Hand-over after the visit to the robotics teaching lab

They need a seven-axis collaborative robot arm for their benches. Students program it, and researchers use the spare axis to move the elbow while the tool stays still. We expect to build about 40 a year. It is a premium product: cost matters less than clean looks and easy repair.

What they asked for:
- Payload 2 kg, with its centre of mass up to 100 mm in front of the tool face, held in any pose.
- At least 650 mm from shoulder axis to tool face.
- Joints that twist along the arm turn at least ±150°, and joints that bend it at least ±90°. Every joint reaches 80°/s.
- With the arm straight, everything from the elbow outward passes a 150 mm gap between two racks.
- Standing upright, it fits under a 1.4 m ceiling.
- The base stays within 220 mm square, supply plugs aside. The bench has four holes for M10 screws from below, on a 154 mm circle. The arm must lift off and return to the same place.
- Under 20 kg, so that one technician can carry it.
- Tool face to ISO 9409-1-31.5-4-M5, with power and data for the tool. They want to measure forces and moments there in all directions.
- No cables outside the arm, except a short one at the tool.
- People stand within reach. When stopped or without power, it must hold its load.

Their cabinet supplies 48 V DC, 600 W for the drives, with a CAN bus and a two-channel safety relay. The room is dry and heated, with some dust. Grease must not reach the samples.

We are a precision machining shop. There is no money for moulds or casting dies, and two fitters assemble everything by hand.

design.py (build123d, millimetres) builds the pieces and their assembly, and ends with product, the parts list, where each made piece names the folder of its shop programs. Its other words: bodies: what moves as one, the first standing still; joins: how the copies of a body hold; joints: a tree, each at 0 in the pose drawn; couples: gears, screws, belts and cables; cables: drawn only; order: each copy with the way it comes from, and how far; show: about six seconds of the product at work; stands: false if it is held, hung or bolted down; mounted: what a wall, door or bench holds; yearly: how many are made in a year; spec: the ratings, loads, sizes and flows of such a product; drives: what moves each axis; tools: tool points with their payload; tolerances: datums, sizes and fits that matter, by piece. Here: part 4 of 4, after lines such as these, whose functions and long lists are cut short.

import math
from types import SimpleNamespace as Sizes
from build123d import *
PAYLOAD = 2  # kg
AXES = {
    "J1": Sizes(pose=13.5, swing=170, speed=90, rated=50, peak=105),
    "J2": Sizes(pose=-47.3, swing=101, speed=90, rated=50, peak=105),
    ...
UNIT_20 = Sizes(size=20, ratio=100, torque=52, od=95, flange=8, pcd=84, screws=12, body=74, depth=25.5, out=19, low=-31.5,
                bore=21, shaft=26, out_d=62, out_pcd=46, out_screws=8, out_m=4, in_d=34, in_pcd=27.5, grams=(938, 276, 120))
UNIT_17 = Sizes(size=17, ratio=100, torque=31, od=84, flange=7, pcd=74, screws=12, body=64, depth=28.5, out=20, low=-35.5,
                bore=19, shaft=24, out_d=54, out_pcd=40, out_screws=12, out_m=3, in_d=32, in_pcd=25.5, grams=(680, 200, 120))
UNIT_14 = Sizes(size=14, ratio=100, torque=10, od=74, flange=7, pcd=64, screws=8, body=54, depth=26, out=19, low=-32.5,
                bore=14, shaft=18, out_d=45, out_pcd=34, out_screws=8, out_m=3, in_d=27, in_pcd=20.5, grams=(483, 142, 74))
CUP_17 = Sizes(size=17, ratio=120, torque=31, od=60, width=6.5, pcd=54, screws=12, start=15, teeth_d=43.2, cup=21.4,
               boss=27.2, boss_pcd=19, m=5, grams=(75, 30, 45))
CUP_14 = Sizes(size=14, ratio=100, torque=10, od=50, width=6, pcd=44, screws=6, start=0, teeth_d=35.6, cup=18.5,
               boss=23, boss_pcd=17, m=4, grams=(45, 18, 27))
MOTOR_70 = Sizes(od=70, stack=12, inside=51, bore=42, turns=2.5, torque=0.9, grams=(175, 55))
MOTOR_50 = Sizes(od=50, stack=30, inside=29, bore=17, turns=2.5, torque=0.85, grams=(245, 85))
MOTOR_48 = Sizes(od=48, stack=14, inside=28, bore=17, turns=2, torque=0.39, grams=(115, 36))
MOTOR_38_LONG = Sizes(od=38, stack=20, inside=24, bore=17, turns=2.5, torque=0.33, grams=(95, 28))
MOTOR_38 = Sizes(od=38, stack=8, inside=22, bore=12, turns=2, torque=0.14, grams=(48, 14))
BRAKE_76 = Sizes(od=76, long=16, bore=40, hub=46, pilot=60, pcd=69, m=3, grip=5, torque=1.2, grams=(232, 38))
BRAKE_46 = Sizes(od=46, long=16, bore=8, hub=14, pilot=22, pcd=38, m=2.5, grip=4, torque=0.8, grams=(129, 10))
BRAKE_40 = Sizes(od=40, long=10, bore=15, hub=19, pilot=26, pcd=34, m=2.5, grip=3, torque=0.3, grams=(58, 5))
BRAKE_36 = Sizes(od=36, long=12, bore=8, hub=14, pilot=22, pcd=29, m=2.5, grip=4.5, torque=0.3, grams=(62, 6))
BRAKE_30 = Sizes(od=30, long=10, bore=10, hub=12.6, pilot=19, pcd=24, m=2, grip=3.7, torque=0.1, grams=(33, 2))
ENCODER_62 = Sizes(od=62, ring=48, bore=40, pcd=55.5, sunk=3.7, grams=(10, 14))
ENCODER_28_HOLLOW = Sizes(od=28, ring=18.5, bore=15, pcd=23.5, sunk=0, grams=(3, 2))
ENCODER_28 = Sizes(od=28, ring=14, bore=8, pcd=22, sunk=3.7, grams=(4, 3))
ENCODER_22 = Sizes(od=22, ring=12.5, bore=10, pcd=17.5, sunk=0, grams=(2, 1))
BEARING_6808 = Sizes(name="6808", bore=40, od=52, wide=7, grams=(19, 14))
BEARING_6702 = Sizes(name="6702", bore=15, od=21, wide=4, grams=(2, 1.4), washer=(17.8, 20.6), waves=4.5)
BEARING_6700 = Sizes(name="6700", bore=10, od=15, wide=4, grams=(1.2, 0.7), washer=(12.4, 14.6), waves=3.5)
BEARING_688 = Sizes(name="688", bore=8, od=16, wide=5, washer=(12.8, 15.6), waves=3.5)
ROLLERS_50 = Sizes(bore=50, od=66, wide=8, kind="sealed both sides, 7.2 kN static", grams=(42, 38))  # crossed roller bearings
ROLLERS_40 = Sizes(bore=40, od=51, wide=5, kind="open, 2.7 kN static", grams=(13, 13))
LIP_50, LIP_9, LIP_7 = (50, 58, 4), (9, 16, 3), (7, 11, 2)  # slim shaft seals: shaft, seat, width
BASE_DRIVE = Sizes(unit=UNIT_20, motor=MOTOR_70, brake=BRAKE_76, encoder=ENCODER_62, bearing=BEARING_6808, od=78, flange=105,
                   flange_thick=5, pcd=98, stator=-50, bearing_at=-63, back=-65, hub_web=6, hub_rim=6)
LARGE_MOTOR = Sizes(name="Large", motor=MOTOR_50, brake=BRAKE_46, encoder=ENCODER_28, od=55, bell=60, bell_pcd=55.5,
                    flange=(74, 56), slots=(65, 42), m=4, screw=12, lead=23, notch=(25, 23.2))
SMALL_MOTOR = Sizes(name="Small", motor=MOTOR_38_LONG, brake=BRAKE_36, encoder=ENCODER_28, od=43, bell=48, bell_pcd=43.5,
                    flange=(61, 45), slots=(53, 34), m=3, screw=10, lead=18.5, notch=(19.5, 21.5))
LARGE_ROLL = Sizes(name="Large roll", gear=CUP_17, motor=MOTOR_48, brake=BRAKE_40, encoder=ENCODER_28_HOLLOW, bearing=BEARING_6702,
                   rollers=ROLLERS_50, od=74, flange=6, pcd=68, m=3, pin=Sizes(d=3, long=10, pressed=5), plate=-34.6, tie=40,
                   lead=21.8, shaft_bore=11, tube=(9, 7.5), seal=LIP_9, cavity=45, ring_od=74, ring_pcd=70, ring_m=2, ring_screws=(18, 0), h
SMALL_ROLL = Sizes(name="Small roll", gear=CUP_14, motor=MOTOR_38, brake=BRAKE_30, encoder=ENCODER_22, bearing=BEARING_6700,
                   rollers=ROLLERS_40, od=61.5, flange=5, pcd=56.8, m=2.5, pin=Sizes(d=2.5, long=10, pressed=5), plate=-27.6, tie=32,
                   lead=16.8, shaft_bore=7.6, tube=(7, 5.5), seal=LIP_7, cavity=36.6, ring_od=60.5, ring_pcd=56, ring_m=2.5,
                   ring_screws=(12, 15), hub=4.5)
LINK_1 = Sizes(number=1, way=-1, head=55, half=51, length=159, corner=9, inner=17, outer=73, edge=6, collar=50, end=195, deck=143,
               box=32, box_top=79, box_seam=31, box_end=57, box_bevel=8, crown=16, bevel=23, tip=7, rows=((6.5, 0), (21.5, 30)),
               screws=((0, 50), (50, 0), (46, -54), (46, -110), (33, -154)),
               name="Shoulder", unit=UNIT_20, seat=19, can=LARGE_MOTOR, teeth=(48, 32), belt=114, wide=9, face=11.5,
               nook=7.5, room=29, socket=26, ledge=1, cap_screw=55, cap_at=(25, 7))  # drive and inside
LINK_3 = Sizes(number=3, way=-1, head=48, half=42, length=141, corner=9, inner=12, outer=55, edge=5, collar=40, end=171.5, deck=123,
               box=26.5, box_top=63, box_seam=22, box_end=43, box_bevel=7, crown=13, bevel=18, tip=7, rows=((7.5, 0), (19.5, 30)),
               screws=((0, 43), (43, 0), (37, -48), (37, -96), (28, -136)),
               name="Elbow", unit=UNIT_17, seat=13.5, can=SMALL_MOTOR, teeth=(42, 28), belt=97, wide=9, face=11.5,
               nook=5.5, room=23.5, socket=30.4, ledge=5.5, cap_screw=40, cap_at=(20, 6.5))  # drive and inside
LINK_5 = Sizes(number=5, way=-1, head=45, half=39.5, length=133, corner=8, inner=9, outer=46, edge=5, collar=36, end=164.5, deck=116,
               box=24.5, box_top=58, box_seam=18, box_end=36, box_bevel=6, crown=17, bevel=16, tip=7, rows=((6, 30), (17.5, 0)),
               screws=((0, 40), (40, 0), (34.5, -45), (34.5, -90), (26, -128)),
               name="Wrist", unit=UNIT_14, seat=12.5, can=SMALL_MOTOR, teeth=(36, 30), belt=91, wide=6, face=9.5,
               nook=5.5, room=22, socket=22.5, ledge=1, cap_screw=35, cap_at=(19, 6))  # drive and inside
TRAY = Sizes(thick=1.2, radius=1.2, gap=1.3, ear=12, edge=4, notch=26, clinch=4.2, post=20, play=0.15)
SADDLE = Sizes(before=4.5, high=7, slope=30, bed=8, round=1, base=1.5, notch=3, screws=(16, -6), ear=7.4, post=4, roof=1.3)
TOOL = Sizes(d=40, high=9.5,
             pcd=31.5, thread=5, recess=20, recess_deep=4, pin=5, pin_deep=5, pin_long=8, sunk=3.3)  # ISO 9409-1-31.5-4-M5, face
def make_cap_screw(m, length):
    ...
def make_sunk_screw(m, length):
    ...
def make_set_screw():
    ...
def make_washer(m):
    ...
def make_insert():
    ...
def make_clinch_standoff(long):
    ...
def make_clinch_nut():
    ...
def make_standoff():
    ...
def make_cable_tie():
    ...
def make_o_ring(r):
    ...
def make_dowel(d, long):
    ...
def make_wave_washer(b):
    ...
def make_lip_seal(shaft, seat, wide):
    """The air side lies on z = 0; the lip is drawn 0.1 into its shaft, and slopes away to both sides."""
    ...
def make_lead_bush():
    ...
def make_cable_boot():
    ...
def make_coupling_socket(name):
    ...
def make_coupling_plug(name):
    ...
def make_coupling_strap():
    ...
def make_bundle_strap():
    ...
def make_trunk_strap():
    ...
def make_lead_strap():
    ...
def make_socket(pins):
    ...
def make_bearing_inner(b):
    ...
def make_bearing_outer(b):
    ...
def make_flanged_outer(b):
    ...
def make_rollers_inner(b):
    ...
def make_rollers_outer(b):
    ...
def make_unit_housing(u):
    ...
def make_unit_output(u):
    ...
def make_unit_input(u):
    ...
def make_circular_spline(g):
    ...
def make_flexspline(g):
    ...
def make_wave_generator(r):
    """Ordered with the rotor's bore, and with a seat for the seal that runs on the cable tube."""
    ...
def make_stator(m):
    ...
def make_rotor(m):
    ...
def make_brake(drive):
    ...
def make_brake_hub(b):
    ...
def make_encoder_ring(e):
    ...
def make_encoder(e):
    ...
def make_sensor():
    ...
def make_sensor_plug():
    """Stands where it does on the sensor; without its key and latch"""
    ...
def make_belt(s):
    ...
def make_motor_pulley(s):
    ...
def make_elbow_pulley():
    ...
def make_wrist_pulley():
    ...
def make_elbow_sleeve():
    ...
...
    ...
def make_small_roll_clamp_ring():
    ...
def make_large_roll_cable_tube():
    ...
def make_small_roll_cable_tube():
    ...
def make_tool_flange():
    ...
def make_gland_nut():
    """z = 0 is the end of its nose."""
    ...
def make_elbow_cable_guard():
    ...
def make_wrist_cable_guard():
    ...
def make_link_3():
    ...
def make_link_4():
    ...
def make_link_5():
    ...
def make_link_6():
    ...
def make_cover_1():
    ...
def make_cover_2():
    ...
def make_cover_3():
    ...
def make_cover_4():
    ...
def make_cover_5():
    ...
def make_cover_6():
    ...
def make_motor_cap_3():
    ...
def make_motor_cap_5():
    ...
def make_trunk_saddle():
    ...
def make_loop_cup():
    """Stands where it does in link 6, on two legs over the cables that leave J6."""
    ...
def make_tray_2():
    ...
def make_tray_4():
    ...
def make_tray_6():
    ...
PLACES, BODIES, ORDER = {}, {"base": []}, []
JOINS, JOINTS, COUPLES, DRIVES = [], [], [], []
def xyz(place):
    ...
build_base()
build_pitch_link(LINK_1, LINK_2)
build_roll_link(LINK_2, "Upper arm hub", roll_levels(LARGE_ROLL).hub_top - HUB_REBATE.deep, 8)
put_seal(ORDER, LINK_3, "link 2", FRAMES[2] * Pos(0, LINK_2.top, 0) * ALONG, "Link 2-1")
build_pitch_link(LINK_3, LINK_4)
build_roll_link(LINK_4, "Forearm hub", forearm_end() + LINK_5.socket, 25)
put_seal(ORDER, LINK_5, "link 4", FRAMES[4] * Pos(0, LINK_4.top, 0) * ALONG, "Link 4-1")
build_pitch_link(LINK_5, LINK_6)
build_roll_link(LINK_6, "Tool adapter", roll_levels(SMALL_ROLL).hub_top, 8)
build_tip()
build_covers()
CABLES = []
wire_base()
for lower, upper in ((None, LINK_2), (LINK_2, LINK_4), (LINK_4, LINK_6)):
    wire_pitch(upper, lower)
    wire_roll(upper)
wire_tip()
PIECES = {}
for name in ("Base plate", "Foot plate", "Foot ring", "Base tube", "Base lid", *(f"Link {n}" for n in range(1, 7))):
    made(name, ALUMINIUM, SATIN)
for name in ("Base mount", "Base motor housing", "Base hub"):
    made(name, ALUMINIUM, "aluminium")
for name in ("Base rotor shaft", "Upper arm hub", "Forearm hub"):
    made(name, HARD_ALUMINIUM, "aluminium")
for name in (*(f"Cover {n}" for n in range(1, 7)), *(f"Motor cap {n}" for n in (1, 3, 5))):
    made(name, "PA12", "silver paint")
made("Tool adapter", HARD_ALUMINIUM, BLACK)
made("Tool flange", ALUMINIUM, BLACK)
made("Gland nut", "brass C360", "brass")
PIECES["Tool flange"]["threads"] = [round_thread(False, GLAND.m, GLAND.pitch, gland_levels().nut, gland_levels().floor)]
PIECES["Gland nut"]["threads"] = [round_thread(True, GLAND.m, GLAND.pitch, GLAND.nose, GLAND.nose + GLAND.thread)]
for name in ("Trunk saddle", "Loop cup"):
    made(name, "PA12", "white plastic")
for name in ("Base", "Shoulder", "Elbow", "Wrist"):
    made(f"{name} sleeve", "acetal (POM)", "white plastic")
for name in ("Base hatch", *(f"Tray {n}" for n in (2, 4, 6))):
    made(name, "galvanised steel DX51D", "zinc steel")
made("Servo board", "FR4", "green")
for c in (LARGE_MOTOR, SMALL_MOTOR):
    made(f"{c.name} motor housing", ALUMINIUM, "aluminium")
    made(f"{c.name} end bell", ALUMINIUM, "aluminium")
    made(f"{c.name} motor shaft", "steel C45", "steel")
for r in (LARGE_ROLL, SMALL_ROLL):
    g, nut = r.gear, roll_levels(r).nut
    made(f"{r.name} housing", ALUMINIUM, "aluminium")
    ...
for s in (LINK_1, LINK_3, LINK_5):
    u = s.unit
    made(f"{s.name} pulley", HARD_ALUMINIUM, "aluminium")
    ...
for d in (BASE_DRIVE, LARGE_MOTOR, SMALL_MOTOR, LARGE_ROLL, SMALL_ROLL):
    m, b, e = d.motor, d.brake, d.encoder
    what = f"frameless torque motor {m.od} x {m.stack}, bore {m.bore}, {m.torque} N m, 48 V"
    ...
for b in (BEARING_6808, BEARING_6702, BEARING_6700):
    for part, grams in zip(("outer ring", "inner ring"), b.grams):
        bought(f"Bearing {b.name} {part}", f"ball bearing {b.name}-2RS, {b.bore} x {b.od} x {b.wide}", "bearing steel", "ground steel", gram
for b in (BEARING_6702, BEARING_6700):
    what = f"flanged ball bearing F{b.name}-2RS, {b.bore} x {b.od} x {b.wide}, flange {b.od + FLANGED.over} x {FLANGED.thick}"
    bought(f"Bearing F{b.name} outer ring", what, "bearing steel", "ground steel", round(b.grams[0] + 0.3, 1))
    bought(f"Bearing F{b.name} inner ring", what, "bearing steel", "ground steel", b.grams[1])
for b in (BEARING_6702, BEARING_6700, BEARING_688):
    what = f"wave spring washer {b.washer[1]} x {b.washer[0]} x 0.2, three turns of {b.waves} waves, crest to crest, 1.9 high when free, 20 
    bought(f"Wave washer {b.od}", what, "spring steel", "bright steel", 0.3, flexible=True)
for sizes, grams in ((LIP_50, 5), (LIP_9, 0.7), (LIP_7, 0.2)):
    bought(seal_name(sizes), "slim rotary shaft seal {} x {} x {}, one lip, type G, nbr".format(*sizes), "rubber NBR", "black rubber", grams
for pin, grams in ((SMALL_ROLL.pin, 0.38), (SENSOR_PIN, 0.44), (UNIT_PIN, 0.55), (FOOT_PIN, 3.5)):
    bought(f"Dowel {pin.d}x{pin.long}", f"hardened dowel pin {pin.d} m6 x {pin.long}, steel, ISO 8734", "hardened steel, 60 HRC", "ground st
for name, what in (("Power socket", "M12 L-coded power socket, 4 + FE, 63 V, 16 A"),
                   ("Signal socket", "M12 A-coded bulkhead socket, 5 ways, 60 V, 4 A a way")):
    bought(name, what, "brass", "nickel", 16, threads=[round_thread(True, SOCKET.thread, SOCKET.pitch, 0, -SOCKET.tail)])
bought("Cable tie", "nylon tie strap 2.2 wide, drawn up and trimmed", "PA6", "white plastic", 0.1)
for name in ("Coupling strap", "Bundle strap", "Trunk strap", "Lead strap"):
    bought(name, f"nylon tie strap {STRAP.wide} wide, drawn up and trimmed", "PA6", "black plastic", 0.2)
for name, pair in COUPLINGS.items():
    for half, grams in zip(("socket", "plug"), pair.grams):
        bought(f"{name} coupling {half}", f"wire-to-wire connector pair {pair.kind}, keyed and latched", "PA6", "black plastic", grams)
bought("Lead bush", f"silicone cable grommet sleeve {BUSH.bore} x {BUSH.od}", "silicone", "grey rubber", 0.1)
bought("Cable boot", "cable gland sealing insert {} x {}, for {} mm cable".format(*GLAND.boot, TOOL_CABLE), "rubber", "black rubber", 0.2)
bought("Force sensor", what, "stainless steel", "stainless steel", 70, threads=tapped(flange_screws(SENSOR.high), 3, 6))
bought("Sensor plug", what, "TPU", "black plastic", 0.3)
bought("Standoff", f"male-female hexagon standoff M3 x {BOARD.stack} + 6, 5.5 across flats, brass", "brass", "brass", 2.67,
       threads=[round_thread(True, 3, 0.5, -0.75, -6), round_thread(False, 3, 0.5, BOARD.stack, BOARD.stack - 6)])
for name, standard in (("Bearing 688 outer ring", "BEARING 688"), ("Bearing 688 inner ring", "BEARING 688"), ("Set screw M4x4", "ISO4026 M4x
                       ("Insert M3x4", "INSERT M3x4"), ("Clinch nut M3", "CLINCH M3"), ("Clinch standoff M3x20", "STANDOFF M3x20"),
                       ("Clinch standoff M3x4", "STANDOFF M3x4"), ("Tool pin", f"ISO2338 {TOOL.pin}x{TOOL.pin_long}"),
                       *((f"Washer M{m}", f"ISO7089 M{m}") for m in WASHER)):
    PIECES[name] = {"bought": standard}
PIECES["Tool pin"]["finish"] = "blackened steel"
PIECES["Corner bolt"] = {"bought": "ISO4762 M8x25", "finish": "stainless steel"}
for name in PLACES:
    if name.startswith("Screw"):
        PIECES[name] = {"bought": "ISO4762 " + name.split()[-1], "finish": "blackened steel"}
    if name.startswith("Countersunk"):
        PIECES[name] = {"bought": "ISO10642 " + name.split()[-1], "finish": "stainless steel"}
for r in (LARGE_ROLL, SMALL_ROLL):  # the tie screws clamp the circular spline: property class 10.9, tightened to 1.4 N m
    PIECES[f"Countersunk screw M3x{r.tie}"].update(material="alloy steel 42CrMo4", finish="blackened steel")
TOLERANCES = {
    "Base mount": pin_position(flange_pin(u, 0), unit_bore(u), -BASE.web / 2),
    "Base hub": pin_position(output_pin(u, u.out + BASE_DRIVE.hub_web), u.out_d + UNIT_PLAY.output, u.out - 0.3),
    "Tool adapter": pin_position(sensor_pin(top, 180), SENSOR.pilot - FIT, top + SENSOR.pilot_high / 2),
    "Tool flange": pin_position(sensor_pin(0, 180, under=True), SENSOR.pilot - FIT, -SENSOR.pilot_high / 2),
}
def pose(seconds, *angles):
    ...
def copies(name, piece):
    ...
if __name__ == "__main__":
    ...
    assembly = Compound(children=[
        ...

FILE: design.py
        *copies("Large roll housing", make_large_roll_housing()),  # Large roll housing
        *copies("Large roll bearing retainer", make_large_roll_bearing_retainer()),  # Large roll bearing retainer
        *copies("Large roll shaft", make_large_roll_shaft()),  # Large roll shaft
        *copies("Large roll end plate", make_large_roll_end_plate()),  # Large roll end plate
        *copies("Large roll gear housing", make_large_roll_gear_housing()),  # Large roll gear housing
        *copies("Large roll bearing ring", make_large_roll_bearing_ring()),  # Large roll bearing ring
        *copies("Large roll ring nut", make_large_roll_ring_nut()),  # Large roll ring nut
        *copies("Large roll clamp ring", make_large_roll_clamp_ring()),  # Large roll clamp ring
        *copies("Large roll cable tube", make_large_roll_cable_tube()),  # Large roll cable tube
        *copies("Large roll tube guide", make_large_roll_tube_guide()),  # Large roll tube guide
        *copies("Upper arm hub", make_upper_arm_hub()),  # Upper arm hub
        *copies("Tray 2", make_tray_2()),  # Tray 2
        *copies("Dust ring 3", make_dust_ring_3()),  # Dust ring 3
        *copies("Link 3", make_link_3()),  # Link 3
        *copies("Motor cap 3", make_motor_cap_3()),  # Motor cap 3
        *copies("Small motor housing", make_small_motor_housing()),  # Small motor housing
        *copies("Small motor shaft", make_small_motor_shaft()),  # Small motor shaft
        *copies("Small end bell", make_small_end_bell()),  # Small end bell
        *copies("Elbow pulley", make_elbow_pulley()),  # Elbow pulley
        *copies("Elbow cable guard", make_elbow_cable_guard()),  # Elbow cable guard
        *copies("Link 4", make_link_4()),  # Link 4
        *copies("Elbow sleeve", make_elbow_sleeve()),  # Elbow sleeve
        *copies("Small roll housing", make_small_roll_housing()),  # Small roll housing
        *copies("Small roll bearing retainer", make_small_roll_bearing_retainer()),  # Small roll bearing retainer
        *copies("Small roll shaft", make_small_roll_shaft()),  # Small roll shaft
        *copies("Small roll end plate", make_small_roll_end_plate()),  # Small roll end plate
        *copies("Small roll gear housing", make_small_roll_gear_housing()),  # Small roll gear housing
        *copies("Small roll bearing ring", make_small_roll_bearing_ring()),  # Small roll bearing ring
        *copies("Small roll ring nut", make_small_roll_ring_nut()),  # Small roll ring nut
        *copies("Small roll clamp ring", make_small_roll_clamp_ring()),  # Small roll clamp ring
        *copies("Small roll cable tube", make_small_roll_cable_tube()),  # Small roll cable tube
        *copies("Small roll tube guide", make_small_roll_tube_guide()),  # Small roll tube guide
        *copies("Forearm hub", make_forearm_hub()),  # Forearm hub
        *copies("Tray 4", make_tray_4()),  # Tray 4
        *copies("Trunk saddle", make_trunk_saddle()),  # Trunk saddle
        *copies("Dust ring 5", make_dust_ring_5()),  # Dust ring 5
        *copies("Link 5", make_link_5()),  # Link 5
        *copies("Motor cap 5", make_motor_cap_5()),  # Motor cap 5
        *copies("Wrist pulley", make_wrist_pulley()),  # Wrist pulley
        *copies("Wrist cable guard", make_wrist_cable_guard()),  # Wrist cable guard
        *copies("Link 6", make_link_6()),  # Link 6
        *copies("Wrist sleeve", make_wrist_sleeve()),  # Wrist sleeve
        *copies("Tool adapter", make_tool_adapter()),  # Tool adapter
        *copies("Tray 6", make_tray_6()),  # Tray 6
        *copies("Loop cup", make_loop_cup()),  # Loop cup
        *copies("Tool flange", make_tool_flange()),  # Tool flange
        *copies("Gland nut", make_gland_nut()),  # Gland nut
        *copies("Cover 1", make_cover_1()),  # Cover 1
        *copies("Cover 2", make_cover_2()),  # Cover 2
        *copies("Cover 3", make_cover_3()),  # Cover 3
        *copies("Cover 4", make_cover_4()),  # Cover 4
        *copies("Cover 5", make_cover_5()),  # Cover 5
        *copies("Cover 6", make_cover_6()),  # Cover 6
        *copies("Power socket", make_socket(5)),  # Power socket
        *copies("Signal socket", make_socket(5)),  # Signal socket
        *copies("Reducer 20 housing", make_unit_housing(UNIT_20)),  # Reducer 20 housing
        *copies("Reducer 20 output", make_unit_output(UNIT_20)),  # Reducer 20 output
        *copies("Reducer 20 input shaft", make_unit_input(UNIT_20)),  # Reducer 20 input shaft
        *copies("Rotor 70x12", make_rotor(MOTOR_70)),  # Rotor 70x12
        *copies("Bearing 6808 outer ring", make_bearing_outer(BEARING_6808)),  # Bearing 6808 outer ring
        *copies("Bearing 6808 inner ring", make_bearing_inner(BEARING_6808)),  # Bearing 6808 inner ring
        *copies("Stator 70x12", make_stator(MOTOR_70)),  # Stator 70x12
        *copies("Brake 76 body", make_brake(BASE_DRIVE)),  # Brake 76 body
        *copies("Brake 76 hub", make_brake_hub(BRAKE_76)),  # Brake 76 hub
        *copies("Encoder 62x40 reader", make_encoder(ENCODER_62)),  # Encoder 62x40 reader
        *copies("Encoder 62x40 ring", make_encoder_ring(ENCODER_62)),  # Encoder 62x40 ring
        *copies("Lead bush", make_lead_bush()),  # Lead bush
        *copies("Bearing 688 outer ring", make_bearing_outer(BEARING_688)),  # Bearing 688 outer ring
        *copies("Bearing 688 inner ring", make_bearing_inner(BEARING_688)),  # Bearing 688 inner ring
        *copies("Stator 50x30", make_stator(MOTOR_50)),  # Stator 50x30
        *copies("Rotor 50x30", make_rotor(MOTOR_50)),  # Rotor 50x30
        *copies("Brake 46 body", make_brake(LARGE_MOTOR)),  # Brake 46 body
        *copies("Brake 46 hub", make_brake_hub(BRAKE_46)),  # Brake 46 hub
        *copies("Encoder 28x8 reader", make_encoder(ENCODER_28)),  # Encoder 28x8 reader
        *copies("Encoder 28x8 ring", make_encoder_ring(ENCODER_28)),  # Encoder 28x8 ring
        *copies("Motor pulley 32", make_motor_pulley(LINK_1)),  # Motor pulley 32
        *copies("Shoulder belt", make_belt(LINK_1)),  # Shoulder belt
        *copies("Trunk coupling socket", make_coupling_socket("Trunk")),  # Trunk coupling socket
        *copies("Trunk coupling plug", make_coupling_plug("Trunk")),  # Trunk coupling plug
        *copies("Motor coupling socket", make_coupling_socket("Motor")),  # Motor coupling socket
        *copies("Motor coupling plug", make_coupling_plug("Motor")),  # Motor coupling plug
        *copies("Feedback coupling socket", make_coupling_socket("Feedback")),  # Feedback coupling socket
        *copies("Feedback coupling plug", make_coupling_plug("Feedback")),  # Feedback coupling plug
        *copies("Coupling strap", make_coupling_strap()),  # Coupling strap
        *copies("Bundle strap", make_bundle_strap()),  # Bundle strap
        *copies("Trunk strap", make_trunk_strap()),  # Trunk strap
        *copies("Lead strap", make_lead_strap()),  # Lead strap
        *copies("Bearing 6702 outer ring", make_bearing_outer(BEARING_6702)),  # Bearing 6702 outer ring
        *copies("Bearing 6702 inner ring", make_bearing_inner(BEARING_6702)),  # Bearing 6702 inner ring
        *copies("Bearing F6702 outer ring", make_flanged_outer(BEARING_6702)),  # Bearing F6702 outer ring
        *copies("Bearing F6702 inner ring", make_bearing_inner(BEARING_6702)),  # Bearing F6702 inner ring
        *copies("Stator 48x14", make_stator(MOTOR_48)),  # Stator 48x14
        *copies("Rotor 48x14", make_rotor(MOTOR_48)),  # Rotor 48x14
        *copies("Gear set 17 circular spline", make_circular_spline(CUP_17)),  # Gear set 17 circular spline
        *copies("Gear set 17 wave generator", make_wave_generator(LARGE_ROLL)),  # Gear set 17 wave generator
        *copies("O-ring 58x1", make_o_ring(LARGE_ROLL)),  # O-ring 58x1
        *copies("Brake 40 body", make_brake(LARGE_ROLL)),  # Brake 40 body
        *copies("Brake 40 hub", make_brake_hub(BRAKE_40)),  # Brake 40 hub
        *copies("Encoder 28x15 reader", make_encoder(ENCODER_28_HOLLOW)),  # Encoder 28x15 reader
        *copies("Encoder 28x15 ring", make_encoder_ring(ENCODER_28_HOLLOW)),  # Encoder 28x15 ring
        *copies("Crossed roller bearing 50 outer ring", make_rollers_outer(ROLLERS_50)),  # Crossed roller bearing 50 outer ring
        *copies("Crossed roller bearing 50 inner ring", make_rollers_inner(ROLLERS_50)),  # Crossed roller bearing 50 inner ring
        *copies("Gear set 17 flexspline", make_flexspline(CUP_17)),  # Gear set 17 flexspline

        *copies("Reducer 17 housing", make_unit_housing(UNIT_17)),  # Reducer 17 housing
        *copies("Reducer 17 output", make_unit_output(UNIT_17)),  # Reducer 17 output
        *copies("Reducer 17 input shaft", make_unit_input(UNIT_17)),  # Reducer 17 input shaft
        *copies("Stator 38x20", make_stator(MOTOR_38_LONG)),  # Stator 38x20
        *copies("Rotor 38x20", make_rotor(MOTOR_38_LONG)),  # Rotor 38x20
        *copies("Brake 36 body", make_brake(SMALL_MOTOR)),  # Brake 36 body
        *copies("Brake 36 hub", make_brake_hub(BRAKE_36)),  # Brake 36 hub
        *copies("Motor pulley 28", make_motor_pulley(LINK_3)),  # Motor pulley 28
        *copies("Elbow belt", make_belt(LINK_3)),  # Elbow belt
        *copies("Bearing 6700 outer ring", make_bearing_outer(BEARING_6700)),  # Bearing 6700 outer ring
        *copies("Bearing 6700 inner ring", make_bearing_inner(BEARING_6700)),  # Bearing 6700 inner ring
        *copies("Bearing F6700 outer ring", make_flanged_outer(BEARING_6700)),  # Bearing F6700 outer ring
        *copies("Bearing F6700 inner ring", make_bearing_inner(BEARING_6700)),  # Bearing F6700 inner ring
        *copies("Stator 38x8", make_stator(MOTOR_38)),  # Stator 38x8
        *copies("Rotor 38x8", make_rotor(MOTOR_38)),  # Rotor 38x8
        *copies("Gear set 14 circular spline", make_circular_spline(CUP_14)),  # Gear set 14 circular spline
        *copies("Gear set 14 wave generator", make_wave_generator(SMALL_ROLL)),  # Gear set 14 wave generator
        *copies("O-ring 48x1", make_o_ring(SMALL_ROLL)),  # O-ring 48x1
        *copies("Brake 30 body", make_brake(SMALL_ROLL)),  # Brake 30 body
        *copies("Brake 30 hub", make_brake_hub(BRAKE_30)),  # Brake 30 hub
        *copies("Encoder 22x10 reader", make_encoder(ENCODER_22)),  # Encoder 22x10 reader
        *copies("Encoder 22x10 ring", make_encoder_ring(ENCODER_22)),  # Encoder 22x10 ring
        *copies("Crossed roller bearing 40 outer ring", make_rollers_outer(ROLLERS_40)),  # Crossed roller bearing 40 outer ring
        *copies("Crossed roller bearing 40 inner ring", make_rollers_inner(ROLLERS_40)),  # Crossed roller bearing 40 inner ring
        *copies("Gear set 14 flexspline", make_flexspline(CUP_14)),  # Gear set 14 flexspline
        *copies("Reducer 14 housing", make_unit_housing(UNIT_14)),  # Reducer 14 housing
        *copies("Reducer 14 output", make_unit_output(UNIT_14)),  # Reducer 14 output
        *copies("Reducer 14 input shaft", make_unit_input(UNIT_14)),  # Reducer 14 input shaft
        *copies("Motor pulley 30", make_motor_pulley(LINK_5)),  # Motor pulley 30
        *copies("Wrist belt", make_belt(LINK_5)),  # Wrist belt
        *copies("Force sensor", make_sensor()),  # Force sensor
        *copies("Sensor plug", make_sensor_plug()),  # Sensor plug
        *copies("Tool pin", make_dowel(TOOL.pin, TOOL.pin_long)),  # Tool pin
        *copies("Cable boot", make_cable_boot()),  # Cable boot
        *copies("Cable tie", make_cable_tie()),  # Cable tie
        *copies("Shaft seal 50x58x4", make_lip_seal(*LIP_50)),  # Shaft seal 50x58x4
        *copies("Shaft seal 9x16x3", make_lip_seal(*LIP_9)),  # Shaft seal 9x16x3
        *copies("Shaft seal 7x11x2", make_lip_seal(*LIP_7)),  # Shaft seal 7x11x2
        *copies("Wave washer 15", make_wave_washer(BEARING_6700)),  # Wave washer 15
        *copies("Wave washer 16", make_wave_washer(BEARING_688)),  # Wave washer 16
        *copies("Wave washer 21", make_wave_washer(BEARING_6702)),  # Wave washer 21
        *copies("Dowel 2.5x10", make_dowel(2.5, 10)),  # Dowel 2.5x10
        *copies("Dowel 3x8", make_dowel(3, 8)),  # Dowel 3x8
        *copies("Dowel 3x10", make_dowel(3, 10)),  # Dowel 3x10
        *copies("Dowel 6x16", make_dowel(6, 16)),  # Dowel 6x16
        *copies("Clinch nut M3", make_clinch_nut()),  # Clinch nut M3
        *copies("Clinch standoff M3x4", make_clinch_standoff(SADDLE.post)),  # Clinch standoff M3x4
        *copies("Clinch standoff M3x20", make_clinch_standoff(TRAY.post)),  # Clinch standoff M3x20
        *copies("Corner bolt", make_cap_screw(8, 25)),  # Corner bolt
        *copies("Countersunk screw M2x5", make_sunk_screw(2, 5)),  # Countersunk screw M2x5
        *copies("Countersunk screw M3x6", make_sunk_screw(3, 6)),  # Countersunk screw M3x6
        *copies("Countersunk screw M3x8", make_sunk_screw(3, 8)),  # Countersunk screw M3x8
        *copies("Countersunk screw M3x12", make_sunk_screw(3, 12)),  # Countersunk screw M3x12
        *copies("Countersunk screw M3x32", make_sunk_screw(3, 32)),  # Countersunk screw M3x32
        *copies("Countersunk screw M3x40", make_sunk_screw(3, 40)),  # Countersunk screw M3x40
        *copies("Countersunk screw M4x8", make_sunk_screw(4, 8)),  # Countersunk screw M4x8
        *copies("Insert M3x4", make_insert()),  # Insert M3x4
        *copies("Screw M2x5", make_cap_screw(2, 5)),  # Screw M2x5
        *copies("Screw M2x8", make_cap_screw(2, 8)),  # Screw M2x8
        *copies("Screw M2x10", make_cap_screw(2, 10)),  # Screw M2x10
        *copies("Screw M2.5x8", make_cap_screw(2.5, 8)),  # Screw M2.5x8
        *copies("Screw M2.5x10", make_cap_screw(2.5, 10)),  # Screw M2.5x10
        *copies("Screw M2.5x12", make_cap_screw(2.5, 12)),  # Screw M2.5x12
        *copies("Screw M2.5x16", make_cap_screw(2.5, 16)),  # Screw M2.5x16
        *copies("Screw M2.5x25", make_cap_screw(2.5, 25)),  # Screw M2.5x25
        *copies("Screw M3x5", make_cap_screw(3, 5)),  # Screw M3x5
        *copies("Screw M3x6", make_cap_screw(3, 6)),  # Screw M3x6
        *copies("Screw M3x8", make_cap_screw(3, 8)),  # Screw M3x8
        *copies("Screw M3x10", make_cap_screw(3, 10)),  # Screw M3x10
        *copies("Screw M3x12", make_cap_screw(3, 12)),  # Screw M3x12
        *copies("Screw M3x16", make_cap_screw(3, 16)),  # Screw M3x16
        *copies("Screw M3x35", make_cap_screw(3, 35)),  # Screw M3x35
        *copies("Screw M3x40", make_cap_screw(3, 40)),  # Screw M3x40
        *copies("Screw M3x55", make_cap_screw(3, 55)),  # Screw M3x55
        *copies("Screw M4x10", make_cap_screw(4, 10)),  # Screw M4x10
        *copies("Screw M4x12", make_cap_screw(4, 12)),  # Screw M4x12
        *copies("Screw M4x14", make_cap_screw(4, 14)),  # Screw M4x14
        *copies("Screw M5x12", make_cap_screw(5, 12)),  # Screw M5x12
        *copies("Set screw M4x4", make_set_screw()),  # Set screw M4x4
        *copies("Standoff", make_standoff()),  # Standoff
        *copies("Washer M3", make_washer(3)),  # Washer M3
        *copies("Washer M4", make_washer(4)),  # Washer M4
        *copies("Washer M8", make_washer(8)),  # Washer M8
    ])

product = {
    "name": "Seven-axis collaborative robot arm",
    "yearly": 40,
    "pieces": PIECES,
    "bodies": BODIES,
    "joins": JOINS,
    "joints": JOINTS,
    "couples": COUPLES,
    "drives": DRIVES,
    "tolerances": TOLERANCES,
    "tools": [{"on": "Tool flange-1", "at": xyz(PLACES["Tool flange"][0] * Pos(0, 0, TOOL.high)), "payload_kg": PAYLOAD}],
    # Supply: 48 V PELV from the cabinet, which is left out; functional earth ends on the sockets' shells. It comes as three rails:
    #   DRIVE, limited to 12.5 A, at the power socket: the seven bridges and nothing else. Two cores of 0.5 mm2 a pole, on two 8 A ways of
    #   each trunk coupling. It crosses no board; each board takes its own share, 5.5 A at most, through a 6.3 A fuse. The cabinet's brake chopper
    #   stays on the arm's side of the contactor, and holds the rail to 51 V.
    #   STOP, 0.9 A, fused at 2 A, at the signal socket: the only supply of the brakes (24 V coils at half duty) and of the gate drivers' enable.
    #   LOGIC, fused at 2 A, at the signal socket: 5 V, 0.6 A and 3.3 V, 0.25 A made on each board, the force sensor, and 1 A for the tool cable.
    #   The CAN pair, at the signal socket: all boards, the sensor and the tool cable. It is terminated in the cabinet and in the sensor.
    #   LOGIC, its return and CAN pass J7 in one lead of four 0.14 mm2 cores; the sensor loops them through to the tool cable.
    # The stop button drops a two-channel safety relay: one channel opens DRIVE, the other STOP. Without STOP the gates are off and the brakes
    # close, whatever the firmware does; a joint that feeds back into DRIVE can't reach it. LOGIC stays on.
    # The trunk is one bundle: four cores of 0.5 mm2, and four of 0.14 mm2 for STOP, LOGIC and CAN. In links 1, 3 and 5 it parts at an 8-way coupling.
    # The pitch motor's three phases part at a 4-way one beside it; its encoder and both leads of its brake at a 6-way one, which no other fits.
    # Each joint has a servo board with a three-phase bridge (8 A peak, tripping over 10.5 A), a brake switch and an encoder input, and three
    # latched plugs, no two alike: "trunk" for its branch, "motor" to the stator, "feedback" to brake and encoder. J1: the board in the base.
    # J2, J4, J6: the lower board in link 2, 4, 6, through these couplings and the joint's sleeve. J3, J5, J7: the upper board there.
    # Zeros are set with the arm straight and a straightedge on the links' milled flanks, from the foot plate's edge up; dowels keep them.
    "cables": CABLES,
    "order": ORDER,
    "show": [
        pose(1.6, -50, 25, 0, 85, 0, 70, -90),
        pose(0.6, -50, 48, 0, 90, 0, 42, -90),
        pose(1.1, -30, 30, 0, 60, 0, 90, 0),
        pose(1.0, 5, 35, 50, 85, -30, 75, 90),
        pose(0.6, 5, 50, 45, 85, -40, 62, 90),
        pose(1.8, *(a.pose for a in AXES.values())),
    ],
    "stands": False,
    "mounted": ["Base plate-1"],
    "spec": {"grams": 17200, "volts": 48, "watts": 600, "mates": [["Tool flange-1", "PCD 31.5"]]},
}
